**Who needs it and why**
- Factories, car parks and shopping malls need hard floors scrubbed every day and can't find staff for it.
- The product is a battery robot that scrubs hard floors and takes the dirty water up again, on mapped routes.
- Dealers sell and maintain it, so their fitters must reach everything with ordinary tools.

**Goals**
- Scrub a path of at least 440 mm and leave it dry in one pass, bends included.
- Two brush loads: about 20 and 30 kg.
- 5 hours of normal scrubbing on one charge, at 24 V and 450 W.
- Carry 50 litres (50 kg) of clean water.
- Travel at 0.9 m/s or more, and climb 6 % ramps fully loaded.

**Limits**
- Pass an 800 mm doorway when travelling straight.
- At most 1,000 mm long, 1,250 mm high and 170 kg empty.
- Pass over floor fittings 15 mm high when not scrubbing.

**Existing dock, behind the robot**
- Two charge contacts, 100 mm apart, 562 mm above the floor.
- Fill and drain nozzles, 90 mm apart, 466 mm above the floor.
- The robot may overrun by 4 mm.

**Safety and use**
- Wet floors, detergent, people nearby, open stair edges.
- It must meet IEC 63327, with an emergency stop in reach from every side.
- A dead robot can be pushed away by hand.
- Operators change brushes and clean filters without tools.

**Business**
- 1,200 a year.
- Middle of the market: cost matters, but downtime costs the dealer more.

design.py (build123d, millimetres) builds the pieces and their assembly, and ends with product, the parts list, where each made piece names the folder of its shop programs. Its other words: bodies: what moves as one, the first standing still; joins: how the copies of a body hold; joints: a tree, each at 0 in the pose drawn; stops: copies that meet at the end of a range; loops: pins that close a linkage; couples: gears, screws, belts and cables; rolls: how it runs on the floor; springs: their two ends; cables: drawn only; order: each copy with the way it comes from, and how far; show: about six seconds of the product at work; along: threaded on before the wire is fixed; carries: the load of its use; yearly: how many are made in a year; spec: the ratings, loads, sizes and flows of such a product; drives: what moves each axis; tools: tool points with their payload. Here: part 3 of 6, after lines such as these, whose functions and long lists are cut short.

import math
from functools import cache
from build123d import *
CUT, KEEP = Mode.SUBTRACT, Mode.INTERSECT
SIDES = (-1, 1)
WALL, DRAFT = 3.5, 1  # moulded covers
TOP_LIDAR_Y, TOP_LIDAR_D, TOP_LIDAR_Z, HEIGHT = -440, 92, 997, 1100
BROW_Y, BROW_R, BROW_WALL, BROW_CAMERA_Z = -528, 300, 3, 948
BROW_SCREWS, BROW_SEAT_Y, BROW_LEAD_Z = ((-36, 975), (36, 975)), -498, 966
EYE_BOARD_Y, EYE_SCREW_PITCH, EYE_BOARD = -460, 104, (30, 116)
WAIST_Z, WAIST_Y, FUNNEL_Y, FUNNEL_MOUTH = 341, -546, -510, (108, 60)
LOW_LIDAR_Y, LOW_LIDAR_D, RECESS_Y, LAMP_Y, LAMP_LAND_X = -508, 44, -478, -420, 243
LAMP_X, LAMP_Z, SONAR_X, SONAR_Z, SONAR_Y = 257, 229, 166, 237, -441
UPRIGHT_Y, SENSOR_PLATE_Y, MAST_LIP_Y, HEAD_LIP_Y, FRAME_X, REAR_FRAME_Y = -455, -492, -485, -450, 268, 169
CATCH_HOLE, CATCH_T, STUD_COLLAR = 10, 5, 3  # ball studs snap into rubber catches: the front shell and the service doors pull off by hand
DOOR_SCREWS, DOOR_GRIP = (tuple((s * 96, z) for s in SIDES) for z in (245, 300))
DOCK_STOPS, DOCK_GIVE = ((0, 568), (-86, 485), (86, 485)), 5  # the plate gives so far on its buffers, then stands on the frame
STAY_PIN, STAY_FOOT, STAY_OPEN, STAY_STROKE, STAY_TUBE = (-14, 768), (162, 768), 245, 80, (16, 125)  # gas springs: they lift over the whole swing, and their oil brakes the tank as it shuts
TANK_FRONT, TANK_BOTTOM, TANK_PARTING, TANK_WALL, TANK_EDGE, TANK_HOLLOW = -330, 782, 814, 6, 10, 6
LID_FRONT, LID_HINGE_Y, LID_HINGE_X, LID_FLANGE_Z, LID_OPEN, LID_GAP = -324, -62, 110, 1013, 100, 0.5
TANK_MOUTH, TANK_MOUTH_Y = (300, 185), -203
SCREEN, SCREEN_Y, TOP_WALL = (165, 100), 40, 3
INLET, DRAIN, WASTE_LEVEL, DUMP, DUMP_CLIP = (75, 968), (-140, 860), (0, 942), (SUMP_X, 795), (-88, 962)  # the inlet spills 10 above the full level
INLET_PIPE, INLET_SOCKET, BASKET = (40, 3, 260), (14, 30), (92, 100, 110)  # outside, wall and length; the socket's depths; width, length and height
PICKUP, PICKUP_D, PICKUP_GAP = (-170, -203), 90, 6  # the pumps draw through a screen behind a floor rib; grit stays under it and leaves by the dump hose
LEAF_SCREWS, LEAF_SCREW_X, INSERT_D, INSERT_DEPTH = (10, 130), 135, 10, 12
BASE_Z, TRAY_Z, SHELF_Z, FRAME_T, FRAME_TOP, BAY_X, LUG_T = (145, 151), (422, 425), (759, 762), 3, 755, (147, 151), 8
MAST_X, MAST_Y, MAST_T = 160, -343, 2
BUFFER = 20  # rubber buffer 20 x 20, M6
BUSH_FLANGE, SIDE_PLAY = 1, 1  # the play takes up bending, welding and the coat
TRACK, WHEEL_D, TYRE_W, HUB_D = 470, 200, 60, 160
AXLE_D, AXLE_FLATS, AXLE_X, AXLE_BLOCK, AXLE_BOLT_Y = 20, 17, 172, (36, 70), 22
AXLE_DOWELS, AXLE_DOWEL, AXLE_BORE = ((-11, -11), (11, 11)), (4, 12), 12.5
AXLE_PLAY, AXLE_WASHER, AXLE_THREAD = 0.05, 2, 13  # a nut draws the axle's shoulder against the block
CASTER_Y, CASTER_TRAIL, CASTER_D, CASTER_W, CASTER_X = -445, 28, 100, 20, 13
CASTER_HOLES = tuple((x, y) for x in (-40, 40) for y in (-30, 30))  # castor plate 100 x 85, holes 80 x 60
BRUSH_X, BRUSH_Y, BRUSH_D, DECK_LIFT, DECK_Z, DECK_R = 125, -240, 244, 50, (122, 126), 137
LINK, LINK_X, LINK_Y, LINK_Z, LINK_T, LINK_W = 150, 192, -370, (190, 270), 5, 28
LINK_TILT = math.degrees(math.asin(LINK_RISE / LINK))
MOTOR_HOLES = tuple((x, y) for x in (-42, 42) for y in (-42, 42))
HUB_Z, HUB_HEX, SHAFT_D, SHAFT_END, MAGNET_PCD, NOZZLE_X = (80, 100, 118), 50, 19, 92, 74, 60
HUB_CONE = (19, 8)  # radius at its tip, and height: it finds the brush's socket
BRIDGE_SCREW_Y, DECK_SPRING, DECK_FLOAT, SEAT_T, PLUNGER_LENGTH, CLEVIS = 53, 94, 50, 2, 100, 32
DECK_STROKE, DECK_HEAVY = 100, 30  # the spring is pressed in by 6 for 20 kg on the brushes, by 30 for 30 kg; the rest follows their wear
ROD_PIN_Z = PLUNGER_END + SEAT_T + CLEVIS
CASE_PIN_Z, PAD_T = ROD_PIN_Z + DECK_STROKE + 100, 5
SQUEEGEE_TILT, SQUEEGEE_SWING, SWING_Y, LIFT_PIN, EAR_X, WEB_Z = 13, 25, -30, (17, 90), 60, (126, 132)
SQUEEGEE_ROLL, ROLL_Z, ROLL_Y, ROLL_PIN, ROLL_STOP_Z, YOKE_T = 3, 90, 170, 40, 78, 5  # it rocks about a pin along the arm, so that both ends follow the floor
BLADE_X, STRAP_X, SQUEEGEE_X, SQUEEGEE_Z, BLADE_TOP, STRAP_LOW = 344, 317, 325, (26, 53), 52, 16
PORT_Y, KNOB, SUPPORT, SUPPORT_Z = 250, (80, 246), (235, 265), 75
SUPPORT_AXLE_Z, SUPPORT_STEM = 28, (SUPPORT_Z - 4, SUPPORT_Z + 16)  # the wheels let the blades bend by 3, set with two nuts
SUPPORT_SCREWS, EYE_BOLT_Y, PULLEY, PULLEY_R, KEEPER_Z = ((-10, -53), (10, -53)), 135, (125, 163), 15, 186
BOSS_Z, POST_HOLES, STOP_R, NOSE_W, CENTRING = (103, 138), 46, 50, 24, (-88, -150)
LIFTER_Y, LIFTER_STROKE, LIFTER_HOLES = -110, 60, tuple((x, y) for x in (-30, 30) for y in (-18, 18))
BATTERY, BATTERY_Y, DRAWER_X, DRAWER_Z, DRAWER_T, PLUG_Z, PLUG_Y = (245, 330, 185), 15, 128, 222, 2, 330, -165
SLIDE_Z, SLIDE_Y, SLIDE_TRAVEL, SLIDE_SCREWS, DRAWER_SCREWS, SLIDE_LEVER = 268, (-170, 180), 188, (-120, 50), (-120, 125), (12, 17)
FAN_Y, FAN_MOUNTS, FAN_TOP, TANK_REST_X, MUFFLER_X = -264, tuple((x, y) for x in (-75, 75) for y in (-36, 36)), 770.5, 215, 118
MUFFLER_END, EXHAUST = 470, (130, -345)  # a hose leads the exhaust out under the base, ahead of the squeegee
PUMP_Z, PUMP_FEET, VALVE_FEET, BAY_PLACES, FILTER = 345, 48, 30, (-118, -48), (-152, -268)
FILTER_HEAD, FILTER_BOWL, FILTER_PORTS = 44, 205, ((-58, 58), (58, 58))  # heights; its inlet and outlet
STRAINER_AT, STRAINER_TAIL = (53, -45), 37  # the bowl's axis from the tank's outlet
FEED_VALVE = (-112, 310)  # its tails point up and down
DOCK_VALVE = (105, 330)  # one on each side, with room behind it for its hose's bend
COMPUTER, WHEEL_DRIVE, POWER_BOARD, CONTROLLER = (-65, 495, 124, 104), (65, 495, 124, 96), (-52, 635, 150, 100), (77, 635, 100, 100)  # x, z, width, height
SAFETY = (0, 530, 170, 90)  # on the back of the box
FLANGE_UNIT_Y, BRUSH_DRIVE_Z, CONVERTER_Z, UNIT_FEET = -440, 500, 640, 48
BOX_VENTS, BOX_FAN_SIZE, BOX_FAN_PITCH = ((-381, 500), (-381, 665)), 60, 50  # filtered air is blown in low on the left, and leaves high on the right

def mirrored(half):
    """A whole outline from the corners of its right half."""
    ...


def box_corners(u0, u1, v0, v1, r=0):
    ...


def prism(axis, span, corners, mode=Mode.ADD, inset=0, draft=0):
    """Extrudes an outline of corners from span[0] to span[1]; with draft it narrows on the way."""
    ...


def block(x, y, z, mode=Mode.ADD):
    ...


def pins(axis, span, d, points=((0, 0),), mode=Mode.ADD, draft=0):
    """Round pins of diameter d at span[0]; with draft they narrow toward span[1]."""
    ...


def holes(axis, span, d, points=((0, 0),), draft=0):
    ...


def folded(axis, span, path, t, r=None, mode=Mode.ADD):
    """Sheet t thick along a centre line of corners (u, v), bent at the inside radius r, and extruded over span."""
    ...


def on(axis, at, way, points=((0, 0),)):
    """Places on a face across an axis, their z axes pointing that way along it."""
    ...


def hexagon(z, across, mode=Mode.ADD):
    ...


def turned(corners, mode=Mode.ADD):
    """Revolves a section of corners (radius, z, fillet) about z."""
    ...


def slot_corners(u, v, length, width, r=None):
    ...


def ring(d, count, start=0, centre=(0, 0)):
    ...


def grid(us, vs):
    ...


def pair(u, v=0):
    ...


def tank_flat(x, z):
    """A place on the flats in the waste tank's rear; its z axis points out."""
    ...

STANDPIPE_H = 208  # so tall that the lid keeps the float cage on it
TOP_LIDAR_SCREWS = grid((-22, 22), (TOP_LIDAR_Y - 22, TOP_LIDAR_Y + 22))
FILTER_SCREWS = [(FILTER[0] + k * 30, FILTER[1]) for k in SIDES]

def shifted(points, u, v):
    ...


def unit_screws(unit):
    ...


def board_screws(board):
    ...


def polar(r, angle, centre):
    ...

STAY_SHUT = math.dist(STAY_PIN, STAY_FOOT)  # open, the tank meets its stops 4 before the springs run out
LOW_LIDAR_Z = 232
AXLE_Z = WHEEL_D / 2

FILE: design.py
@cache
def make_support_bracket():
    foot, top = SQUEEGEE_Z[1] + 1.5, SUPPORT_Z + 1.5
    with BuildPart() as bracket:
        folded("x", (-20, 20), ((-64, foot), (-31, foot), (-31, top), (14, top)), 3, 4)
        holes("z", (foot - 2, foot + 2), 6.6, SUPPORT_SCREWS)
        holes("z", (top - 2, top + 2), 9)
    return bracket.part


ARM_X, YOKE_Y = EAR_X + BUSH_FLANGE + SIDE_PLAY + 4, ROLL_Y + 3 + BOSS_Z[1] - WEB_Z[0]  # outer faces of the arm and of the yoke's wall


def make_squeegee_arm():
    (y, z), floor, ear = LIFT_PIN, (SQUEEGEE_Z[1], SQUEEGEE_Z[1] + 4), ARM_X - 2
    with BuildPart() as arm:
        folded("y", (y - 18, 150), ((-ear, z + 16), (-ear, floor[0] + 2), (ear, floor[0] + 2), (ear, z + 16)), 4)
        for s in SIDES:  # the yoke's wings stop on these fingers
            prism("x", (s * (ARM_X - 4), s * ARM_X), box_corners(140, ROLL_Y + 22, floor[1] + 6, z, 4))
        prism("x", (-100, 100), ((y - 18, 0), (ROLL_Y + 22, 0), (ROLL_Y + 22, ROLL_STOP_Z, 3), (ROLL_Y, ROLL_STOP_Z, 40), (y + 30, z + 16, 20), (y - 18, z + 16, 15)), KEEP)
        with BuildPart() as tab:
            folded("x", (-48, 48), ((140, floor[0] + 2), (ROLL_Y - 2, floor[0] + 2), (ROLL_Y - 2, ROLL_Z + 18)), 4)
            prism("y", (140, ROLL_Y), mirrored(((48, 0), (48, ROLL_Z - 15, 10), (12, ROLL_Z + 18, 15))), KEEP)
        add(tab.part)
        prism("z", floor, box_corners(-32, 32, 20, 108, 15), CUT)
        holes("x", (-100, 100), 10, [LIFT_PIN])
        holes("y", (ROLL_Y - 4, ROLL_Y), 16.5, [(0, ROLL_Z)])
        holes("z", floor, 6.6, [(0, EYE_BOLT_Y)])
    return arm.part


def make_squeegee_yoke():
    floor, wall, wing = (SQUEEGEE_Z[1], SQUEEGEE_Z[1] + YOKE_T), (YOKE_Y - YOKE_T, YOKE_Y), ROLL_STOP_Z + ARM_X * math.tan(math.radians(SQUEEGEE_ROLL))
    with BuildPart() as yoke:
        folded("x", (-44, 44), ((YOKE_Y + 15, sum(floor) / 2), (sum(wall) / 2, sum(floor) / 2), (sum(wall) / 2, ROLL_Z)), YOKE_T)
        prism("y", wall, mirrored(((44, wing), (ARM_X + 4, wing, 2), (ARM_X + 4, wing + 12, 4), (14, ROLL_Z + 24, 20))))
        prism("z", floor, mirrored(((44, YOKE_Y + 10), (44, YOKE_Y + 14), (100, 222, 10), (100, 262, 5), (24, 262, 3), (24, 226, 15))))
        holes("y", wall, 32.3, [(0, ROLL_Z)])
        for x, y in pair(*KNOB):  # open slots: a snagged squeegee pulls out
            prism("z", floor, slot_corners(x, y + 15.5, 9, 40), CUT)
    return yoke.part


def make_swing_bracket():
    (y, z), ear, web = LIFT_PIN, EAR_X - 3, WEB_Z[0] + 3
    with BuildPart() as bracket:
        folded("y", (y - 26, y + 16), ((-ear, z - 15), (-ear, web), (ear, web), (ear, z - 15)), 6, 8)
        prism("x", (-100, 100), ((y - 26, z - 15, 8), (y + 16, z - 15, 14), (y + 16, 150), (y - 26, 150)), KEEP)
        prism("z", WEB_Z, mirrored(((NOSE_W / 2, CENTRING[0] - 10, 10), (NOSE_W / 2, SWING_Y - 28, 10), (30, SWING_Y - 12, 15), (40, y - 20))))
        holes("z", WEB_Z, 32.3, [(0, SWING_Y)])
        holes("z", WEB_Z, 5, [(0, CENTRING[0])])
        holes("x", (-100, 100), 6, [LIFT_PIN])
    return bracket.part


SWING_BOSS = ((12, BOSS_Z[0]), (18.5, BOSS_Z[0]), (19, BOSS_Z[0] + 0.5), (19, WEB_Z[0]), (16, WEB_Z[0]), (16, BOSS_Z[1] - 0.5), (15.5, BOSS_Z[1]), (12, BOSS_Z[1]), (11.5, BOSS_Z[1] - 0.5), (11.5, BOSS_Z[0] + 0.5))
POST_END, POST_FLANGE = BOSS_Z[0] - 1.7, BOSS_Z[1] + 1.7
SWING_POST = ((0, POST_END), (9, POST_END), (9.97, POST_END + 1.5), (9.97, POST_FLANGE), (30, POST_FLANGE), (30, BASE_Z[0]), (8, BASE_Z[0]), (8, BASE_Z[0] + 3.5), (7.5, BASE_Z[0] + 4), (0, BASE_Z[0] + 4))
ROPE_PULLEY = ((4.05, 0.1), (PULLEY_R + 3, 0.1), (PULLEY_R + 3, 3), (PULLEY_R - 1, 3), (PULLEY_R - 1, 7), (PULLEY_R + 3, 7), (PULLEY_R + 3, 9.9), (4.05, 9.9))


@cache
def make_swing_boss():
    with BuildPart() as boss:
        turned(SWING_BOSS)
    return boss.part


def make_swing_post():
    with BuildPart() as post:
        turned(SWING_POST)
        holes("z", (POST_END, POST_END + 18), 8)
        holes("z", (POST_FLANGE, BASE_Z[0]), 6.6, ring(POST_HOLES, 4, 45))
    return post.part


def make_rope_pulley():
    with BuildPart() as pulley:
        turned(ROPE_PULLEY)
    return pulley.part


# ======== Circuit boards ========

def bare_board(w, h, screws, d=3.2):
    with BuildPart() as board:
        prism("z", (0, 1.6), slot_corners(0, 0, w, h, 2))
        holes("z", (0, 1.6), d, screws)
    return board.part


def make_power_board():
    return bare_board(*POWER_BOARD[2:], board_screws((0, 0, *POWER_BOARD[2:])))


def make_controller_board():
    return bare_board(*CONTROLLER[2:], board_screws((0, 0, *CONTROLLER[2:])))


@cache
def make_eye_board():
    return bare_board(*EYE_BOARD, [(0, k * EYE_SCREW_PITCH / 2) for k in SIDES])


# ======== Standard parts ========

def shank(d, length, start=0):
    return ((0, -length), (d / 2 - min(0.12 * d, 0.6), -length), (d / 2, min(0.12 * d, 0.6) - length), (d / 2, start))


@cache
def cap_screw(d, length):  # ISO 4762
    head, key = {3: (5.5, 2.5), 4: (7, 3), 5: (8.5, 4), 6: (10, 5), 8: (13, 6)}[d]
    with BuildPart() as screw:
        turned((*shank(d, length), (head / 2, 0), (head / 2, 0.9 * d), (0.45 * head, d), (0, d)))
        hexagon((0.45 * d, d), key, CUT)
    return screw.part


@cache
def button_screw(d, length):  # ISO 7380
    head, high, key = {3: (5.7, 1.65, 2), 4: (7.6, 2.2, 2.5), 5: (9.5, 2.75, 3), 6: (10.5, 3.3, 4)}[d]
    with BuildPart() as screw:
        turned((*shank(d, length), (head / 2, 0), (head / 2, 0.15 * high), (0.36 * head, 0.8 * high, 0.4 * d), (0.2 * head, high), (0, high)))
        hexagon((0.4 * high, high), key, CUT)
    return screw.part


@cache
def tapping_screw(d, length):  # pan head, for plastics
    head, high = 1.9 * d, 0.83 * d
    with BuildPart() as screw:
        turned(((0, -length), (0.1 * d, -length), (d / 2, 0.8 * d - length), (d / 2, 0), (head / 2, 0), (head / 2, 0.58 * high), (0.33 * head, high), (0, high)))
        hexagon((high / 2, high), 0.6 * d, CUT)
    return screw.part


@cache
def sunk_screw(d, length):  # ISO 10642
    with BuildPart() as screw:
        turned((*shank(d, length, -0.62 * d), (1.12 * d, 0), (0, 0)))
        hexagon((-0.4 * d, 0), 2 * d / 3, CUT)
    return screw.part


@cache
def hex_screw(length):  # ISO 4017, M8
    with BuildPart() as screw:
        turned((*shank(8, length), (0, 0)))
        hexagon((0, 5.3), 13)
    return screw.part


SHOULDER_SCREWS = {8: (6, 11, 13, 5.5), 10: (8, 13, 16, 7), 20: (16, 22, 30, 14)}  # thread, its length, head, its height
WELD_NUTS = {4: (7, 3.5), 5: (9, 4.2), 6: (10, 5)}  # across, high


@cache
def weld_nut(d):  # DIN 928
    across, high = WELD_NUTS[d]
    with BuildPart() as part:
        block((-across / 2, across / 2), (-across / 2, across / 2), (0, high))
        holes("z", (0, high), d)
    return part.part


@cache
def shoulder_screw(d, length):  # ISO 7379, from the shoulder's end
    thread, reach, head, high = SHOULDER_SCREWS[d]
    with BuildPart() as screw:
        turned((*shank(thread, reach), (d / 2 - 0.01, 0), (d / 2 - 0.01, length), (head / 2, length), (head / 2, length + high - 0.5), (head / 2 - 0.5, length + high), (0, length + high)))
        hexagon((length + 0.4 * high, length + high), d / 2, CUT)
    return screw.part


@cache
def nut(d, across, high, collar=0):  # ISO 4032; with a collar, ISO 10511
    with BuildPart() as part:
        hexagon((0, high), across)
        if collar:
            pins("z", (high, high + collar), 0.94 * across, draft=20)
        holes("z", (0, high + collar), d)
    return part.part


@cache
def washer(bore, outside, t):
    with BuildPart() as part:
        pins("z", (0, t), outside)
        holes("z", (0, t), bore)
    return part.part


@cache
def bush(bore, outside, length, flange, t):  # the flange's underside on z = 0
    with BuildPart() as part:
        turned(((bore / 2 + 0.02, t - length), (outside / 2 - 0.3, t - length), (outside / 2 + 0.04, t - length + 0.8), (outside / 2 + 0.04, 0), (flange / 2, 0), (flange / 2, t), (bore / 2 + 0.02, t)))
    return part.part


@cache
def revolved(*corners):
    with BuildPart() as part:
        turned(corners)
    return part.part


@cache
def make_axle_dowel():  # ISO 8745: its grooves swell the half that is driven in
    r, length = AXLE_DOWEL[0] / 2, AXLE_DOWEL[1]
    return revolved((0, 0), (r - 0.4, 0), (r + 0.05, 0.6), (r + 0.05, length / 2), (r - 0.01, length / 2 + 0.5), (r - 0.01, length - 0.6), (r - 0.4, length), (0, length))


@cache
def make_brush_magnet():
    return revolved((3.56, 0), (6, 0), (6, 4), (1.7, 4), (1.7, 1.86))


@cache
def make_ring_terminal():
    with BuildPart() as terminal:
        prism("z", (0, 1), ((7.5, -7.5, 7), (7.5, 7.5, 7), (3, 15), (-3, 15), (-7.5, 7.5, 7), (-7.5, -7.5, 7)))
        pins("y", (11, 26), 6, [(0, 3)])
        holes("z", (0, 1), 8.4)
    return terminal.part


@cache
def make_buffer():
    return revolved(*shank(6, 8), (10, 0), (10, BUFFER), (3, BUFFER), (3, BUFFER - 8), (0, BUFFER - 8))

@cache
def make_tank_insert():  # pressed in hot; its knurl is drawn smooth
    r = INSERT_D / 2 + 0.06
    return revolved((0, -INSERT_DEPTH), (r - 0.6, -INSERT_DEPTH), (r - 0.2, 1 - INSERT_DEPTH), (r, 0), (2.5, 0), (2.5, 1.5 - INSERT_DEPTH), (0, 1.5 - INSERT_DEPTH))


@cache
def make_ball_stud():  # from the boss that it is screwed into
    neck = STUD_COLLAR + CATCH_T + 2
    with BuildPart() as stud:
        turned(((0, -10), (0.5, -10), (2.4, -6), (2.4, 0), (3, 0), (3, neck), (4, neck + 1.5, 1), (4, neck + 3.5, 2), (1.5, neck + 6), (0, neck + 6)))
        hexagon((0, STUD_COLLAR), 10)
    return stud.part


@cache
def catch(t):
    """A rubber grommet that grips a ball stud's neck; from the sheet's outer face."""
    r, out = CATCH_HOLE / 2, CATCH_T - t
    return revolved((3.3, -t - 2), (r - 0.5, -t - 2), (r + 1, -t), (r, -t), (r, 0), (r + 3, 0), (r + 3, out, 1), (4.3, out), (3.3, out - 1.5))


@cache
def make_dock_stop():
    with BuildPart() as spacer:
        turned((*shank(5, 8), (0, 0)))
        hexagon((0, BUFFER - DOCK_GIVE), 8)
    return spacer.part


@cache
def make_terminal_boot():  # from the foot of a contactor's stud
    return revolved((2.9, 0), (9, 0), (9, 9), (8, 14), (6.5, 14), (6.5, 8), (2.9, 8))


def spring_seat(bore):
    """A washer with a collar that centres the deck's spring."""
    return revolved((bore / 2, 0), (16, 0), (16, SEAT_T), (12, SEAT_T), (11.5, SEAT_T + 4), (8, SEAT_T + 4), (8, SEAT_T), (bore / 2, SEAT_T))


def make_door_grip():
    x = DOOR_GRIP[1][0]
    with BuildPart() as grip:
        with BuildLine() as path:
            FilletPolyline((-x, 0, 0), (-x, 0, 50), (x, 0, 50), (x, 0, 0), radius=18)
        with BuildSketch(Plane((-x, 0, 0))):
            Circle(6)
        sweep(path=path.line)
        holes("z", (0, 10), 5, pair(x))
    return grip.part


@cache
def barrel_sensor(length):  # M12 x 1, sensing face on z = 0
    return revolved((0, 0), (5, 0), (6, 1), (6, length - 6), (4, length - 4), (4, length), (0, length))


@cache
def make_star_knob():  # DIN 6336
    with BuildPart() as knob:
        with BuildSketch(Plane.XY.offset(13)):
            Circle(20)
            with PolarLocations(22, 7):
                Circle(6, mode=CUT)
        extrude(amount=13)
        turned((*shank(8, 20), (7, 0), (8, 14), (0, 14)))
    return knob.part


def make_eye_bolt():
    with BuildPart() as bolt:
        turned((*shank(6, 13), (7, 0), (5, 4), (0, 4)))
        pins("x", (-2.5, 2.5), 20, [(0, 12)])
        holes("x", (-3, 3), 10, [(0, 12)])
    return bolt.part


@cache
def make_clevis():  # DIN 71752 G 8 x 16, from the face of its thread
    with BuildPart() as clevis:
        pins("z", (0, 12), 14)
        prism("x", (-8, 8), box_corners(-8, 8, 12, CLEVIS + 10, 3))
        block((-4.1, 4.1), (-9, 9), (16, 50), CUT)
        holes("z", (0, 16), 8)
        holes("x", (-9, 9), 8.05, [(0, CLEVIS)])
    return clevis.part


def make_centring_spring():
    length = CENTRING[0] - CENTRING[1]
    with BuildPart() as spring:
        pins("y", (7, length - 7), 10)
        holes("y", (8, length - 8), 8)
        for y in (2, length - 2):
            pins("z", (-0.5, 0.5), 11, [(0, y)])
            holes("z", (-6, 6), 9, [(0, y)])
    return spring.part


@cache
def make_spring_anchor():
    with BuildPart() as anchor:
        turned((*shank(5, 6), (4, 0), (4, 3), (2.5, 3), (2.5, 9), (4, 9), (4, 11), (0, 11)))
        hexagon((0, 3), 8)
    return anchor.part



# Hub motor: z points outward from the middle of the tyre
AXLE_END, HUB_INNER, HUB_OUTER = AXLE_X - AXLE_BLOCK[0] / 2 - AXLE_THREAD - TRACK / 2, -41, 44
CORE_R, CORE_Z, MAGNET_R, BACK_IRON = (56, 70), (-8, 20), (70.8, 75), 3.5  # 36 slots under 40 poles


@cache
def make_hub_motor_stator():
    with BuildPart() as stator:
        turned(((AXLE_BORE / 2, AXLE_END), (9.5, AXLE_END), (10, AXLE_END + 0.5), (10, -24), (14, -24), (14, -2), (CORE_R[0], -2), (CORE_R[0], 4), (14, 4), (14, 24), (10, 24), (10, 38), (AXLE_BORE / 2, 38)))
        turned(box_corners(CORE_R[0] - 3, CORE_R[0], *CORE_Z))
        for s in SIDES:
            block((s * AXLE_FLATS / 2, s * 11), (-11, 11), (AXLE_END, HUB_INNER - 2), CUT)
    return stator.part


@cache
def make_hub_motor_core():  # a stack of insulated 0.5 mm laminations, keyed to the stator's rim
    return revolved(*box_corners(*CORE_R, *CORE_Z))


@cache
def make_torque_washer():
    with BuildPart() as part:
        pins("z", (0, AXLE_WASHER), 32)
        with BuildSketch():
            Circle(AXLE_D / 2 + 0.1)
            Rectangle(AXLE_FLATS + 0.1, 2 * AXLE_D, mode=KEEP)
        extrude(amount=AXLE_WASHER, mode=CUT)
    return part.part


@cache
def make_hub_motor_winding():
    return revolved((57, 0), (69, 0), (69, 5, 3), (57, 5, 3))


@cache
def make_hub_motor_brake():
    return revolved((14, -22), (50, -22), (50, -2), (14, -2))


@cache
def make_hub_motor_encoder():
    return revolved((14, 16), (36, 16), (36, 20), (14, 20))


@cache
def make_hub_motor_shell():
    r, bore = HUB_D / 2, MAGNET_R[1]
    with BuildPart() as shell:
        turned(((21, HUB_INNER), (r - 12, HUB_INNER), (r, HUB_INNER + 3), (r, 30), (r - 14, 31), (r - 14, 41), (0, 41), (0, 39), (21, 39), (21, 24), (26, 24), (26, 27), (bore, 27), (bore, -28), (26, -28), (26, -24), (21, -24)))
        holes("z", CORE_Z, 2 * (bore + BACK_IRON))
    return shell.part


@cache
def make_hub_motor_ring():  # the magnets' back iron, cast into the shell
    return revolved(*box_corners(MAGNET_R[1], MAGNET_R[1] + BACK_IRON, *CORE_Z))


@cache
def make_hub_motor_magnets():
    return revolved(*box_corners(*MAGNET_R, *CORE_Z))


@cache
def make_hub_motor_bearing():  # 6004
    return revolved((10.05, 0), (21, 0), (21, 12), (10.05, 12))


@cache
def make_hub_motor_seal():
    return revolved((10.05, 0), (21, 0), (21, 5), (17, 5), (10.05, 2))


@cache
def make_tyre():
    r, w = WHEEL_D / 2, TYRE_W / 2
    return revolved((HUB_D / 2, -w), (r - 6, -w, 4), (r, 5 - w, 5), (r, w - 5, 5), (r - 6, w, 4), (HUB_D / 2, w))


@cache
def make_hub_cap():
    return revolved((0, 41), (HUB_D / 2, 41), (HUB_D / 2, HUB_OUTER - 1), (HUB_D / 2 - 3, HUB_OUTER), (40, HUB_OUTER), (38, HUB_OUTER + 1), (0, HUB_OUTER + 1))


def make_caster_plate():
    with BuildPart() as plate:
        prism("z", (BASE_Z[0] - 4, BASE_Z[0]), slot_corners(0, 0, 100, 85, 10))
        turned(((0, 118), (8, 118), (8, 130), (34, 130), (36, 135), (32, BASE_Z[0] - 4), (0, BASE_Z[0] - 4)))
        holes("z", (BASE_Z[0] - 4, BASE_Z[0]), 9, CASTER_HOLES)
    return plate.part


def make_caster_fork():
    axle = (CASTER_TRAIL, CASTER_D / 2)
    with BuildPart() as fork:
        turned(((8.1, 117), (30, 117), (35, 123), (35, 129.9), (8.1, 129.9)))
        for s in SIDES:
            prism("x", (s * 24, s * 28), ((-17, 120), (axle[0] - 13, axle[1] - 14, 10), (axle[0] + 15, axle[1] - 14, 13), (32, 100, 20), (17, 120)))
            prism("x", (s * 28, s * 35), ring(17, 6, 0, axle))
        pins("x", (-28, 28), 10, [axle])
        pins("x", (-2.8, 2.8), 18, [axle])
    return fork.part


@cache
def make_caster_wheel():
    r, w = CASTER_D / 2, CASTER_W / 2
    return revolved((5.05, -w), (13, -w), (15, -4), (32, -4), (35, -w), (r, -w, 9.5), (r, w, 9.5), (35, w), (32, 4), (15, 4), (13, w), (5.05, w))


@cache
def make_support_fork():
    with BuildPart() as fork:
        folded("y", (-13, 13), mirrored(((11, SUPPORT_AXLE_Z - 9), (11, SUPPORT_STEM[0] - 1))), 2)
        pins("x", (-13, 13), 6, [(0, SUPPORT_AXLE_Z)])
        pins("z", SUPPORT_STEM, 8)
    return fork.part


@cache
def make_support_wheel():
    return revolved((3.05, -9.7), (8, -9.7), (9, -6), (17, -6), (18, -9), (25, -9, 4), (25, 9, 4), (18, 9), (17, 6), (9, 6), (8, 9.7), (3.05, 9.7))


@cache
def make_brush_gearbox():
    top = DECK_Z[1]
    with BuildPart() as gearbox:
        prism("z", (top, top + 8), slot_corners(0, 0, 102, 102, 10))
        turned(((12.55, DECK_Z[0]), (25, DECK_Z[0]), (25, top + 1), (41, top + 1), (41, top + 76), (0, top + 76), (0, top + 40), (12.55, top + 40)))
        holes("z", (top - 1, top + 40), 25.1)
        holes("z", (top, top + 8), 6.6, MOTOR_HOLES)
    return gearbox.part


@cache
def make_brush_motor():
    low = DECK_Z[1] + 76
    with BuildPart() as motor:
        prism("z", (low, low + 92), slot_corners(0, 0, 80, 80, 16))
        turned(((0, low + 92), (37, low + 92), (36, low + 112, 5), (0, low + 112)))
        pins("z", (low + 112, low + 122), 14)  # gland
    return motor.part


@cache
def make_brush_shaft():
    with BuildPart() as shaft:
        turned(((3, SHAFT_END), (SHAFT_D / 2 - 0.5, SHAFT_END), (SHAFT_D / 2, SHAFT_END + 0.5), (SHAFT_D / 2, HUB_Z[2]), (12.5, HUB_Z[2]), (12.5, DECK_Z[1] + 39.9), (0, DECK_Z[1] + 39.9), (0, SHAFT_END + 18), (3, SHAFT_END + 18)))
        block((8, SHAFT_D / 2 + 2.5), (-2.98, 2.98), (SHAFT_END + 2, HUB_Z[2] - 2))  # key 6 x 6
    return shaft.part


@cache
def make_brush_plate():
    top = HUB_Z[1]
    with BuildPart() as plate:
        turned(((20, 82), (117, 82), (117, top - 6), (112, top - 3), (76, top - 3), (74, top), (72, top - 9), (56, top - 9), (52, top), (46, top), (46, top - 2), (20, top - 2)))  # the gutter catches the water
        hexagon((80, top), HUB_HEX + 0.5, CUT)
        prism("z", (HUB_Z[0] + HUB_CONE[1], top), ring((HUB_HEX + 0.5) / math.cos(math.radians(30)), 6), CUT, draft=-8)  # flared, so that it peels off when pulled at the rim
        holes("z", (80, top), 9, ring(128, 8))
    return plate.part


@cache
def make_brush_ring():
    return revolved((30, HUB_Z[1] - 2), (46, HUB_Z[1] - 2), (46, HUB_Z[1]), (30, HUB_Z[1]))


@cache
def make_brush_bristles():
    with BuildPart() as bristles:
        turned(((70, DECK_LIFT), (BRUSH_D / 2, DECK_LIFT), (114, 82), (72, 82)))
        with PolarLocations(98, 24):
            Box(62, 4, 2 * 81, mode=CUT)
    return bristles.part


def make_deck_actuator():  # from its upper pin; the rod points down
    with BuildPart() as case:
        prism("x", (-3.9, 3.9), box_corners(-8, 8, -20, 8, 7))
        prism("z", (-46, -16), slot_corners(0, -19, 44, 82, 21))
        pins("z", (-46, -78 - DECK_STROKE), 33)
        pins("z", (-46, -112), 36, [(0, -38)])
        holes("z", (-48, -80 - DECK_STROKE), 20.2)
        holes("x", (-5, 5), 8.05)
    return case.part


def make_deck_actuator_rod():  # from its pin
    with BuildPart() as rod:
        prism("x", (-3.9, 3.9), box_corners(-8, 8, -8, 20, 7))
        pins("z", (14, CASE_PIN_Z - ROD_PIN_Z - 48), 20)
        holes("x", (-5, 5), 8.05)
    return rod.part


ROPE_Z = PULLEY[1] + PULLEY_R


def make_squeegee_actuator():
    low = BASE_Z[1]
    with BuildPart() as case:
        prism("z", (low, low + 4), slot_corners(0, 0, 76, 50, 5))
        prism("y", (-22, 10), box_corners(-20, 20, low + 3, ROPE_Z + 36, 8))
        pins("y", (10, 120), 26, [(0, ROPE_Z)])
        pins("y", (10, 62), 22, [(0, ROPE_Z + 25)])
        holes("y", (30, 120), 16.2, [(0, ROPE_Z)])
        holes("z", (low, low + 4), 5.5, LIFTER_HOLES)
    return case.part


def make_squeegee_actuator_rod():
    with BuildPart() as rod:
        pins("y", (30, 146), 16, [(0, ROPE_Z)])
        holes("x", (-9, 9), 6, [(138, ROPE_Z)])
    return rod.part


def rail(x, high, web, opening=0, screws=()):
    """One member of a drawer slide, from the bay wall inward; its two tabs stop the next member."""
    head, end = SLIDE_Y
    with BuildPart() as member:
        block(x, SLIDE_Y, (-high / 2, high / 2))
        if opening:
            block((x[0] + web, 30), SLIDE_Y, (-opening / 2, opening / 2), CUT)
            block((x[0], x[0] + web + 2), (end - 5, end), (6, 10))
            block((x[0], x[0] + web + 2), (head, head + 3), (-10, -6))
        if x[0]:
            block((x[0], x[0] + 2), (end - 5 - SLIDE_TRAVEL, end), (5.5, 10.5), CUT)
            block((x[0], x[0] + 2), (head, head + 3), (-10.5, -5.5), CUT)
        if screws:
            holes("x", x, 4, grid(screws, (0,)))
    return member.part


@cache
def make_slide_outer():
    return rail((0, 16), 53, 4.5, 46, SLIDE_SCREWS)


@cache
def make_slide_middle():
    return rail((4.7, 17.5), 45.8, 5, 28)


@cache
def make_slide_inner():
    with BuildPart() as member:
        add(rail((9.9, BAY_X[0] - DRAWER_X), 27.8, 0, screws=DRAWER_SCREWS))
        prism("x", SLIDE_LEVER, box_corners(SLIDE_Y[1] - 5, SLIDE_Y[1] + 26, -5, 5, 2))  # release lever
    return member.part


def stay_eye(at, way):
    pins("x", (-2.5, 2.5), 15, [(0, at)])
    block((-2.5, 2.5), (-5.5, 5.5), (at, at + way * STAY_TUBE[0]))
    holes("x", (-3, 3), 8.1, [(0, at)])


@cache
def make_stay_tube():  # from its eye, along z
    low, high = STAY_TUBE
    with BuildPart() as tube:
        turned(((0, low), (9, low, 3), (9, high, 1.5), (4.1, high), (4.1, low + 4), (0, low + 4)))
        stay_eye(0, 1)
    return tube.part


@cache
def make_stay_rod():
    with BuildPart() as rod:
        pins("z", (STAY_SHUT - STAY_OPEN + STAY_STROKE + 24, STAY_SHUT - STAY_TUBE[0]), 8)
        stay_eye(STAY_SHUT, -1)
    return rod.part


def make_battery():
    w, l, h = BATTERY
    with BuildPart() as pack:
        prism("z", (0, h), slot_corners(0, 0, w, l, 8))
        chamfer(pack.faces().sort_by(Axis.Z)[0].edges(), 3)
        for s in SIDES:  # sunk handles
            prism("z", (h - 18, h), slot_corners(0, s * 125, 110, 34, 10), CUT)
            block((-56, 56), (s * 125 - 5, s * 125 + 5), (h - 7, h - 1))
        prism("y", (-l / 2, -l / 2 - 14), slot_corners(0, PLUG_Z - DRAWER_Z - DRAWER_T, 52, 20, 4))  # keyed blind-mate plug
    return pack.part


def make_battery_socket():
    with BuildPart() as socket:
        prism("y", (0, 4), slot_corners(0, 0, 98, 34, 5))
        prism("y", (-18, 12), slot_corners(0, 0, 61, 27, 3))
        prism("y", (-3, 12), slot_corners(0, 0, 52.4, 20.4, 4), CUT)
        holes("y", (0, 4), 5.5, pair(42))
    return socket.part


FAN_LUG = SHELF_Z[0] - BUFFER


def make_vacuum_fan():
    with BuildPart() as fan:
        turned(((0, 618), (40, 618), (44, 622), (44, 668), (70, 672), (70, 742, 6), (30, 748), (30, FAN_TOP - 4), (34, FAN_TOP - 4), (34, FAN_TOP), (19, FAN_TOP), (19, 700), (0, 700)))
        for x, y in FAN_MOUNTS:
            prism("z", (FAN_LUG - 4, FAN_LUG), slot_corners(0.85 * x, y, 44, 22, 8))
        holes("z", (FAN_LUG - 4, FAN_LUG), 6.6, FAN_MOUNTS)
        pins("x", (50, MUFFLER_X + 20), 42, [(0, 696)])  # exhaust
        pins("z", (655, 696), 38, [(MUFFLER_X, 0)])
        pins("z", (663, 660), 39.2, [(MUFFLER_X, 0)], draft=11)  # bead
        holes("x", (0, MUFFLER_X + 14), 30, [(0, 696)])
        holes("z", (655, 696), 30, [(MUFFLER_X, 0)])
    return fan.part


def make_muffler():
    return revolved((15, MUFFLER_END), (17, MUFFLER_END), (17, 497), (36, 500, 6), (36, 645, 6), (21, 650), (21, 672), (19.05, 672), (19.05, 663.05), (19.7, 663.05), (19.7, 655), (15, 655))


FLOAT_SEAT, FLOAT_LOW, FLOAT_TRAVEL = -4, -68, 50  # under the standpipe's top; the ball floats shut 28 above the full level, and the fan draws it up at 17 above


def make_float_valve():
    with BuildPart() as valve:
        prism("z", (-14, 20), slot_corners(0, 31, 56, 114, 26))
        pins("z", (FLOAT_LOW - 24, -14), 54, [(0, 60)])
        holes("z", (-14, 0), 40.17, draft=0.52)
        holes("z", (FLOAT_LOW - 21, FLOAT_SEAT), 48, [(0, 60)])
        holes("z", (FLOAT_SEAT, 14), 32, [(0, 0), (0, 60)])
        block((-13, 13), (0, 60), (2, 14), CUT)
        with Locations((0, 60, FLOAT_LOW + 19)):
            with PolarLocations(26, 8):
                Box(12, 11, 64, mode=CUT)
    return valve.part


def make_float_screen():
    """A sock of mesh over the cage stops spray and foam; the mesh is drawn as slots."""
    with BuildPart() as screen:
        turned(box_corners(26.95, 28.5, FLOAT_LOW - 24, -14))
        with Locations((0, 0, FLOAT_LOW + 19)):
            with PolarLocations(28, 24):
                Box(4, 5, 64, mode=CUT)
    return screen.part


def make_float_ball():
    with BuildPart() as ball:
        Sphere(21)
    return ball.part


def elbow(shank, hose, reach, height, inside=10):
    """A tank fitting on z = 0, its hose tail turned to -y."""
    with BuildPart() as fitting:
        pins("z", (-inside, 0), shank)
        pins("z", (0, 3), shank + 8)
        pins("z", (3, height + hose / 2), hose + 2)
        pins("y", (0, -reach), hose, [(0, height)])
        holes("z", (-inside, height), hose - 5)
        holes("y", (0, -reach), hose - 6, [(0, height)])
    return fitting.part


def make_inlet_elbow():
    with BuildPart() as fitting:
        add(elbow(44, 38, 52, 30, INLET_SOCKET[1]))
        holes("z", (-INLET_SOCKET[0], -INLET_SOCKET[1]), INLET_PIPE[0])
    return fitting.part


def make_drain_elbow():
    return elbow(25, 19, 26, 58, 8)


@cache
def make_water_elbow():
    return elbow(16, 12, 26, 12, 8)


def make_debris_basket():
    """Closed above, ahead and toward the float: the jet breaks on its front wall, water drops out below, and the air turns outboard. Its sleeve is pushed on the pipe's end, on z = 0."""
    (w, l, h), (d, wall, _), top = BASKET, INLET_PIPE, 26
    rim = box_corners(-w + 33, 33, -l, 0, 8)
    with BuildPart() as basket:
        prism("y", (top - h, top), rim)
        prism("y", (top - h + 2, top - 2), rim, CUT, 2)
        prism("x", (-w, -w + 40), box_corners(-10, top - 4, -l + 12, -12, 4), CUT)  # the air leaves here, and the debris is tipped out
        pins("z", (0, 15), d + 5)
        holes("z", (0, 15), d - 0.24)
        holes("z", (-2, 0), d - 2 * wall)
        for k in range(10):  # slots in its floor and its outboard side
            block((-w, -w + 40), (top - h + 8, -16), (-13 - 8 * k, -16 - 8 * k), CUT)
            block((-w + 43, 23), (top - h, top - h + 2), (-13 - 8 * k, -16 - 8 * k), CUT)
    return basket.part


PEG_TOP = TANK_WALL + PICKUP_GAP + 14


def make_pickup_peg():
    return revolved((0, -3), (13, -3), (13, 0), (8, 0), (8, TANK_WALL), (6.05, TANK_WALL), (6.05, PEG_TOP - 1), (5, PEG_TOP), (0, PEG_TOP))


def make_pickup_strainer():
    """A flat drum, pushed on its peg; its mesh faces the floor and is drawn as holes."""
    low, r = TANK_WALL + PICKUP_GAP, PICKUP_D / 2
    with BuildPart() as strainer:
        turned(((6, low), (r, low), (r, low + 20, 5), (0, low + 20), (0, PEG_TOP), (6, PEG_TOP)))
        pins("y", (20, r + 20), 14, [(0, low + 10)])
        turned(box_corners(9, r - 2, low + 1, low + 17), CUT)
        holes("y", (20, r + 20), 9, [(0, low + 10)])
        holes("z", (low, low + 1), 5, ring(34, 12) + ring(54, 20) + ring(74, 28))
    return strainer.part


def make_overflow_elbow():
    return elbow(25, 19, 26, 13, 8)


DUMP_TAIL, CUFF_OUT = (36, 44), 34  # reach and height of the elbow's tail; the cuff's axis from the wall


def make_dump_elbow():
    return elbow(32, 30, *DUMP_TAIL, 8)


def make_dump_clip():
    with BuildPart() as clip:
        pins("z", (0, 3), 30)
        block((-6, 6), (-10, 10), (3, CUFF_OUT - 17))
        pins("y", (-10, 10), 42, [(0, CUFF_OUT)])
        holes("y", (-10, 10), 36, [(0, CUFF_OUT)])
        block((-15, 15), (-10, 10), (CUFF_OUT, CUFF_OUT + 30), CUT)
    return clip.part


def make_dump_cuff():
    return revolved((15, -45), (18, -45), (18, 10), (20, 10), (20, 13), (18, 13), (18, 28), (15, 28))


def make_dump_cap():
    return revolved((0, 28), (18, 28), (18, 15), (21.5, 15), (21.5, 32, 2), (0, 32))


def make_suction_cuff():
    with BuildPart() as cuff:
        pins("z", (8, 60), 44)
        with Locations((0, 0, 60)):
            Sphere(22, rotation=(0, 0, 180))
        pins("x", (0, 50), 43, [(0, 60)])
        holes("z", (8, 32), 36.2)
        holes("z", (32, 60), 32)
        holes("x", (-10, 50), 31, [(0, 60)])
    return cuff.part


def make_filler_neck():
    return revolved((30, -8), (35, -8), (35, 0), (42, 0), (42, 3), (35, 3), (35, 14), (30, 14))


def make_filler_cap():
    with BuildPart() as cap:
        turned(((0, 14), (35, 14), (35, 5), (40, 5), (40, 18, 2), (0, 18)))
        holes("z", (14, 18), 2)  # vent
    return cap.part


def make_lid_seal():  # grips the rim of the tank's mouth
    mouth = slot_corners(0, 0, *TANK_MOUTH, 40)
    with BuildPart() as seal:
        prism("z", (-TANK_WALL, 0), mouth)
        prism("z", (-TANK_WALL - 1.5, -TANK_WALL), mouth, inset=-5)
        prism("z", (0, 4.2), mouth, inset=-14)
        prism("z", (-10, 5), mouth, CUT, 1.5)
    return seal.part


def grommet(hole, t):
    r = hole / 2
    return revolved((r - 3, -t - 2), (r - 0.5, -t - 2), (r + 1, -t), (r, -t), (r, 0), (r + 3, 0), (r + 3, 2, 1), (r - 3, 2, 1))


@cache
def make_level_switch():
    return revolved((0, -45), (7, -45, 3), (7, -20), (4, -18), (4, -12), (7, -11), (7, -9), (5, -9), (5, 2), (11, 2), (11, 6), (4, 8), (0, 8))


@cache
def make_level_seal():  # the switch's nut swells it behind the wall
    return revolved((5, -9), (7.5, -9), (9.2, -TANK_WALL), (8.4, -TANK_WALL), (8.4, 0), (12, 0), (12, 2), (5, 2))


def make_strainer():
    """Hangs under the clean tank: a ball valve, and the head that the bowl is screwed into from the side."""
    y, z = STRAINER_AT
    with BuildPart() as strainer:
        turned(((0, z - 15), (15, z - 15, 4), (15, z + 17), (11, z + 17), (11, -3), (19, -3), (19, 0), (12.5, 0), (12.5, 8), (0, 8)))
        pins("y", (0, y), 20, [(0, z)])
        pins("x", (-12, 14), 40, [STRAINER_AT])
        pins("z", (z, z - STRAINER_TAIL), 12, [(0, y)])
        prism("x", (13, 20), slot_corners(5, z, 28, 9, 3))  # the valve's lever
        holes("z", (z - 6, 8), 12)
        holes("y", (0, y), 11, [(0, z)])
        holes("x", (-8, 14), 30, [STRAINER_AT])
        holes("z", (z, z - STRAINER_TAIL), 8, [(0, y)])
    return strainer.part


def make_strainer_bowl():
    return revolved((12, -8), (14.5, -8), (15, -7.5), (15, 0), (18, 0), (17, 50, 6), (0, 50), (0, 47), (12, 47))


def foot(w, feet, hole, t=3):
    """The foot of a unit that two screws hold, above and below it."""
    prism("z", (0, t), slot_corners(0, 0, w, 2 * feet + 14, 5))
    holes("z", (0, t), hole, grid((0,), (-feet, feet)))


@cache
def make_pump():
    with BuildPart() as pump:
        foot(44, PUMP_FEET, 4.5)
        pins("y", (-6, 40), 42, [(0, 23)])
        prism("y", (-38, -6), slot_corners(0, 26, 48, 48, 10))
        pins("z", (50, 64), 12, pair(12, -22))
        holes("z", (20, 64), 8, pair(12, -22))
    return pump.part


@cache
def make_solenoid_valve():
    with BuildPart() as valve:
        foot(30, VALVE_FEET, 4.5)
        prism("z", (3, 32), slot_corners(0, 0, 32, 40, 6))
        prism("z", (32, 62), slot_corners(0, 0, 28, 34, 3))
        pins("x", (-27, 27), 12, [(0, 20)])
        holes("x", (-27, 27), 8, [(0, 20)])
    return valve.part


def make_filter():
    """The head, from its top under the fan shelf; both tails point down."""
    with BuildPart() as head:
        turned(((0, 0), (40, 0), (40, -10), (52, -16, 3), (52, -FILTER_HEAD), (45, -FILTER_HEAD), (45, -22), (0, -22)))
        for x, y in FILTER_PORTS:
            with BuildSketch(Plane.XY.offset(-31)):
                SlotCenterPoint((0.85 * x, 0.85 * y), (x, y), 18)
            extrude(amount=14)
        pins("z", (-30, -FILTER_HEAD - 10), 12, FILTER_PORTS)
        holes("z", (-22, -FILTER_HEAD - 10), 8, FILTER_PORTS)
        holes("z", (0, -12), 5, shifted(FILTER_SCREWS, -FILTER[0], -FILTER[1]))
    return head.part


def make_filter_bowl():
    return revolved((41, 12), (44, 12), (45, 11), (45, 0), (48, 0), (44, -FILTER_BOWL, 8), (0, -FILTER_BOWL), (0, -20), (41, -20))


def make_siphon_valve():
    """Pushed on the filter's outlet: it opens at 0.35 bar, 18 times the waste tank's head."""
    return revolved((5.95, 12), (10, 12), (11, 10), (11, -20), (6, -24), (6, -38), (4, -38), (4, 0), (5.95, 0))


def axial_fan(size, pitch):
    """With its finger guard; blades and guard are drawn as spokes and rings."""
    with BuildPart() as fan:
        prism("z", (0, 25), slot_corners(0, 0, size, size, 5))
        holes("z", (0, 25), size - 4)
        pins("z", (2, 25), 0.4 * size)
        with Locations((0, 0, 24)):
            with PolarLocations(0, 3):
                Box(size - 2, 2, 2)
        for r in range(round(0.2 * size) + 6, size // 2 - 4, 7):
            turned(box_corners(r, r + 1.5, 23, 25))
        holes("z", (0, 25), 4.5, grid((-pitch / 2, pitch / 2), (-pitch / 2, pitch / 2)))
    return fan.part


@cache
def make_box_grille():
    with BuildPart() as grille:
        prism("z", (0, 3), slot_corners(0, 0, BOX_FAN_SIZE, BOX_FAN_SIZE, 5))
        with GridLocations(0, 6, 1, 7):
            Box(36, 4, 20, mode=CUT)
        holes("z", (0, 3), 4.5, grid((-BOX_FAN_PITCH / 2, BOX_FAN_PITCH / 2), (-BOX_FAN_PITCH / 2, BOX_FAN_PITCH / 2)))
    return grille.part


MAT_MAGNETS = grid((0,), (-26, 26))


@cache
def make_air_mat():
    """Its magnets cling to a steel grille, with the screws' heads in its corner holes; the rib at its front edge is the grip."""
    w = BOX_FAN_SIZE + 4
    with BuildPart() as mat:
        prism("z", (0, 4), slot_corners(0, 0, w, w, 5))
        with GridLocations(0, 6, 1, 7):
            Box(36, 4, 20, mode=CUT)
        block((w / 2 - 3, w / 2), (-20, 20), (3, 14))
        holes("z", (0, 3), 8, MAT_MAGNETS)
        holes("z", (0, 4), 9, grid((-BOX_FAN_PITCH / 2, BOX_FAN_PITCH / 2), (-BOX_FAN_PITCH / 2, BOX_FAN_PITCH / 2)))
    return mat.part


@cache
def make_nozzle():
    with BuildPart() as nozzle:
        turned(((3, -18), (5, -18), (6, -12), (6, 0), (9, 0), (9, 6), (6, 6), (6, 22), (5, 25), (3, 25)))
    return nozzle.part


def finned(w, h, deep):
    prism("z", (0, deep - 7), slot_corners(0, 0, w, h, 4))
    with Locations((0, 0, deep - 3.5)):
        with GridLocations(w / 10, 0, 9, 1):
            Box(3, h - 6, 7)


def sockets(unit, columns, rows):
    """Places across one of a unit's ends and out from its back."""
    return [((k - (columns - 1) / 2) * unit[2] / (columns + 1), out) for out in rows for k in range(columns)]


SOCKETS = {COMPUTER: sockets(COMPUTER, 5, (12, 29)), WHEEL_DRIVE: sockets(WHEEL_DRIVE, 6, (14,)), SAFETY: sockets(SAFETY, 9, (11, 25))}  # one for each lead


def plate_unit(unit, deep, end=1):
    """Its sockets lie in its upper end, or (end -1) in its lower one."""
    (w, h), screws = unit[2:], shifted(unit_screws(unit), -unit[0], -unit[1])
    with BuildPart() as case:
        finned(w, h, deep)
        for x, y in screws:
            prism("z", (0, 3), slot_corners(x, y - math.copysign(2, y), 16, 13, 2))
        holes("z", (0, 3), 4.5, screws)
        with Locations(*((x, end * h / 2, out) for x, out in SOCKETS[unit])):
            Box(14, 16, 11, mode=CUT)
    return case.part


def make_computer():
    return plate_unit(COMPUTER, 50)


def make_wheel_drive():
    return plate_unit(WHEEL_DRIVE, 34)


def make_safety_controller():
    return plate_unit(SAFETY, 40, -1)


@cache
def make_flange_unit():
    with BuildPart() as case:
        foot(40, UNIT_FEET, 4.5, 2)
        finned(56, 82, 28)
    return case.part


@cache
def make_contactor():
    with BuildPart() as contactor:
        prism("z", (0, 4), slot_corners(0, 0, 78, 22, 8))
        pins("z", (0, 52), 46)
        pins("z", (52, 62), 6, pair(12))
        holes("z", (0, 4), 5.5, pair(32))
    return contactor.part


def make_key_fuse():
    with BuildPart() as holder:
        prism("z", (0, 4), slot_corners(0, 0, 54, 16, 4))
        prism("z", (0, 24), slot_corners(0, 0, 28, 14, 2))
        holes("z", (0, 4), 5.5, pair(21))
    return holder.part


def make_precharge_resistor():
    with BuildPart() as resistor:
        prism("z", (0, 4), slot_corners(0, 0, 54, 16, 4))
        pins("x", (-14, 14), 14, [(0, 9)])
        holes("z", (0, 4), 5.5, pair(21))
    return resistor.part


def make_top_lidar_base():
    with BuildPart() as base:
        pins("z", (TOP_LIDAR_Z, 1023), TOP_LIDAR_D)
        holes("z", (TOP_LIDAR_Z, TOP_LIDAR_Z + 10), 5, shifted(TOP_LIDAR_SCREWS, 0, -TOP_LIDAR_Y))
    return base.part


def make_top_lidar_window():
    return revolved((0, 1023), (TOP_LIDAR_D / 2 - 0.3, 1023), (TOP_LIDAR_D / 2 - 0.3, 1087), (0, 1087))


def make_top_lidar_cap():
    return revolved((0, 1087), (TOP_LIDAR_D / 2, 1087), (TOP_LIDAR_D / 2, HEIGHT - 1, 3), (0, HEIGHT))


def make_low_lidar_base():
    with BuildPart() as base:
        pins("z", (214, LOW_LIDAR_Z), LOW_LIDAR_D + 2)
        holes("z", (LOW_LIDAR_Z - 8, LOW_LIDAR_Z), 3, pair(15))
    return base.part


def make_low_lidar_window():
    return revolved((0, 184), (LOW_LIDAR_D / 2 - 0.5, 184), (LOW_LIDAR_D / 2 - 0.5, 214), (0, 214))


def make_low_lidar_cap():
    return revolved((0, 171), (LOW_LIDAR_D / 2, 171, 1.5), (LOW_LIDAR_D / 2, 184), (0, 184))


def camera(w, h, deep, r, screw_x, lenses):
    with BuildPart() as case:
        prism("z", (0, deep), slot_corners(0, 0, w, h, r))
        holes("z", (0, 7), 3, pair(screw_x))
        holes("z", (deep - 1, deep), 6, lenses)
    return case.part


BROW_LENSES, WAIST_LENSES = ((-22, 0), (0, 0), (22, 0)), pair(11)


def make_brow_camera():
    return camera(86, 20, 20, 9, 25, BROW_LENSES)


@cache
def make_waist_camera():
    return camera(40, 28, 21, 5, 14, WAIST_LENSES)


@cache
def make_camera_lens():
    return revolved((0, -1), (3, -1), (3, -0.4), (0, 0))


@cache
def make_sonar_holder():
    with BuildPart() as holder:
        prism("z", (-20, 0), slot_corners(0, 0, 43, 21), inset=0.1)
        prism("z", (0, 3), slot_corners(0, 0, 47, 25))
        for s in SIDES:  # barbed arms
            block((-5, 5), (s * 8, s * 11), (-16, 0), CUT)
            prism("x", (-4, 4), [(s * y, z) for y, z in ((9.2, -16), (10.4, -16), (10.4, -8), (11.1, -WALL - 0.6), (11.1, -WALL - 0.05), (10.4, -WALL - 0.05), (10.4, -1), (9.2, -1))])
        holes("z", (-10, 3), 19, pair(11.2))
    return holder.part


@cache
def make_sonar_ring():
    return revolved((7.8, -10), (9.5, -10), (9.5, 3.5), (7.8, 3.5))


@cache
def make_sonar_face():
    return revolved((0, -10), (7.8, -10), (7.8, 3), (0, 3))


@cache
def make_headlamp():
    return revolved((0, -18), (10, -18), (10, 0), (13, 0), (13, 4, 1), (8, 7, 8), (0, 7.5))


def make_antenna():
    return revolved((0, -18), (6, -18), (6, 0), (11, 0), (11, 6, 2), (0, 6))


def make_screen():
    with BuildPart() as screen:
        prism("z", (-10, 0), slot_corners(0, 0, *SCREEN, 3))
    return screen.part


@cache
def make_stop_button():
    with BuildPart() as button:
        turned(((0, -30), (11, -30), (11, 0), (14.7, 0), (14.7, 11, 1), (0, 11)))
        prism("z", (-47, -30), slot_corners(0, 0, 15, 15, 2))
    return button.part


@cache
def make_stop_mushroom():
    return revolved((0, 11), (9, 11), (9, 20), (20, 20, 1.5), (20, 39, 9), (0, 39))


def make_reset_button():
    return revolved((0, -40), (11, -40), (11, 0), (14.7, 0), (14.7, 9, 1), (11, 9), (11, 8), (0, 8))


def make_key_switch():
    with BuildPart() as switch:
        turned(((0, -40), (11, -40), (11, 0), (14.7, 0), (14.7, 9, 1), (8, 9), (8, 12), (0, 12)))
        block((-1, 1), (-4, 4), (6, 12), CUT)
    return switch.part


def make_release_body():
    return revolved((0, -40), (11, -40), (11, 0), (14.7, 0), (14.7, 9, 1), (5.05, 9), (5.05, -10), (0, -10))


def make_release_lever():
    with BuildPart() as lever:
        pins("z", (-9.9, 10), 10)
        pins("z", (9.1, 18), 26)
        prism("z", (17, 32), slot_corners(0, -12, 10, 56))
    return lever.part


HINGE_T, HINGE_AXIS = 2, 3.5


def hinge_leaf(own):
    """One leaf of the lid's hinge, toward +y from its pin along x."""
    with BuildPart() as leaf:
        prism("z", (-HINGE_AXIS, HINGE_T - HINGE_AXIS), box_corners(-23, 23, 4, 21, 3))
        for x in own:
            pins("x", x, 2 * HINGE_AXIS - 0.2)
            block(x, (0, 5), (-HINGE_AXIS + 0.1, HINGE_T - HINGE_AXIS))
        holes("z", (-4, 0), 3.8, pair(15, 14))
    return leaf.part


@cache
def make_hinge_fixed_leaf():
    with BuildPart() as leaf:
        add(hinge_leaf(((-20, -8.1), (8.1, 20))))
        pins("x", (-9, 9), 3)
        met = lambda along: polar(along, 180 - LID_OPEN, polar(HINGE_AXIS - HINGE_T, 270 - LID_OPEN, (0, 0)))
        prism("x", (17, 20), (met(3), (2, 1), (3, 3), (met(5)[0] + 2, met(5)[1] - 0.4), met(5)))  # the stop, which the other leaf meets
    return leaf.part


@cache
def make_hinge_moving_leaf():
    with BuildPart() as leaf:
        add(hinge_leaf(((-8, 8),)))
        holes("x", (-9, 9), 3.06)
    return leaf.part


# ======== Where the copies stand; of a pair, the first is on the left (-x) ========

def both(x, y=0, z=0):
    return [Pos(s * x, y, z) for s in SIDES]


def flanks(x, points, way=1):
    """Places on the two faces at +-x, their z axes pointing outward (way -1: inward)."""
    return [place for s in SIDES for place in on("x", s * x, s * way, points)]


def within(outer, inner):
    return [a * b for a in outer for b in inner]

def tipped(y, z, angle):
    return Pos(0, y, z) * Rot(angle, 0, 0) * Pos(0, -y, -z)


RAISED = [tipped(*LIFT_PIN, SQUEEGEE_TILT)]
WHEELS = [Pos(s * TRACK / 2, 0, AXLE_Z) * Rot(0, s * 90, 0) for s in SIDES]
BRUSHES = both(BRUSH_X, BRUSH_Y)
GUARDS = [BRUSHES[0] * Rot(0, 0, 180), BRUSHES[1]]
LINKS = [Pos(0, LINK_Y, z) * Rot(LINK_TILT, 0, 0) for z in LINK_Z]
SLIDES = [Pos(-BAY_X[0], 0, SLIDE_Z), Pos(BAY_X[0], 0, SLIDE_Z) * Rot(0, 180, 0)]
SONARS = on("y", SONAR_Y, -1, pair(SONAR_X, SONAR_Z))
BROW_CAMERA, WAIST_CAMERA = on("y", BROW_SEAT_Y - 2, -1, [(0, BROW_CAMERA_Z)]), on("y", SENSOR_PLATE_Y, -1, [(0, WAIST_Z)])
LID_HINGES = both(LID_HINGE_X, LID_HINGE_Y, LID_FLANGE_Z + HINGE_AXIS)
AXLE_BOLTS, PUMP_SITES = grid((-AXLE_X, AXLE_X), (-AXLE_BOLT_Y, AXLE_BOLT_Y)), [(y, PUMP_Z) for y in BAY_PLACES]
PUMPS = on("x", -BAY_X[1], -1, PUMP_SITES) + on("x", BAY_X[1], 1, PUMP_SITES[1:])  # recycling, drain, metering
VALVES = on("x", -BAY_X[1], -1, [DOCK_VALVE]) + within(on("x", BAY_X[1], 1, [FEED_VALVE]), [Rot(0, 0, 90)]) + on("x", BAY_X[1], 1, [DOCK_VALVE])  # drain, feed, filling
MAST_UNITS = flanks(MAST_X - MAST_T, [(FLANGE_UNIT_Y, BRUSH_DRIVE_Z)], -1) + flanks(MAST_X - MAST_T, [(FLANGE_UNIT_Y, CONVERTER_Z)], -1)
BOARD_Y, BUSH_X, PULLEY_X, ANCHOR_Z = MAST_Y - MAST_T - 12, BUSH_FLANGE + SIDE_PLAY, 5, (BASE_Z[0] + WEB_Z[1]) / 2
STANDPIPE_TOP = TANK_BOTTOM + STANDPIPE_H
INLET_ELBOW, DUMP_ELBOW = tank_flat(*INLET) * Rot(0, 0, -60), tank_flat(*DUMP) * Rot(0, 0, 90)
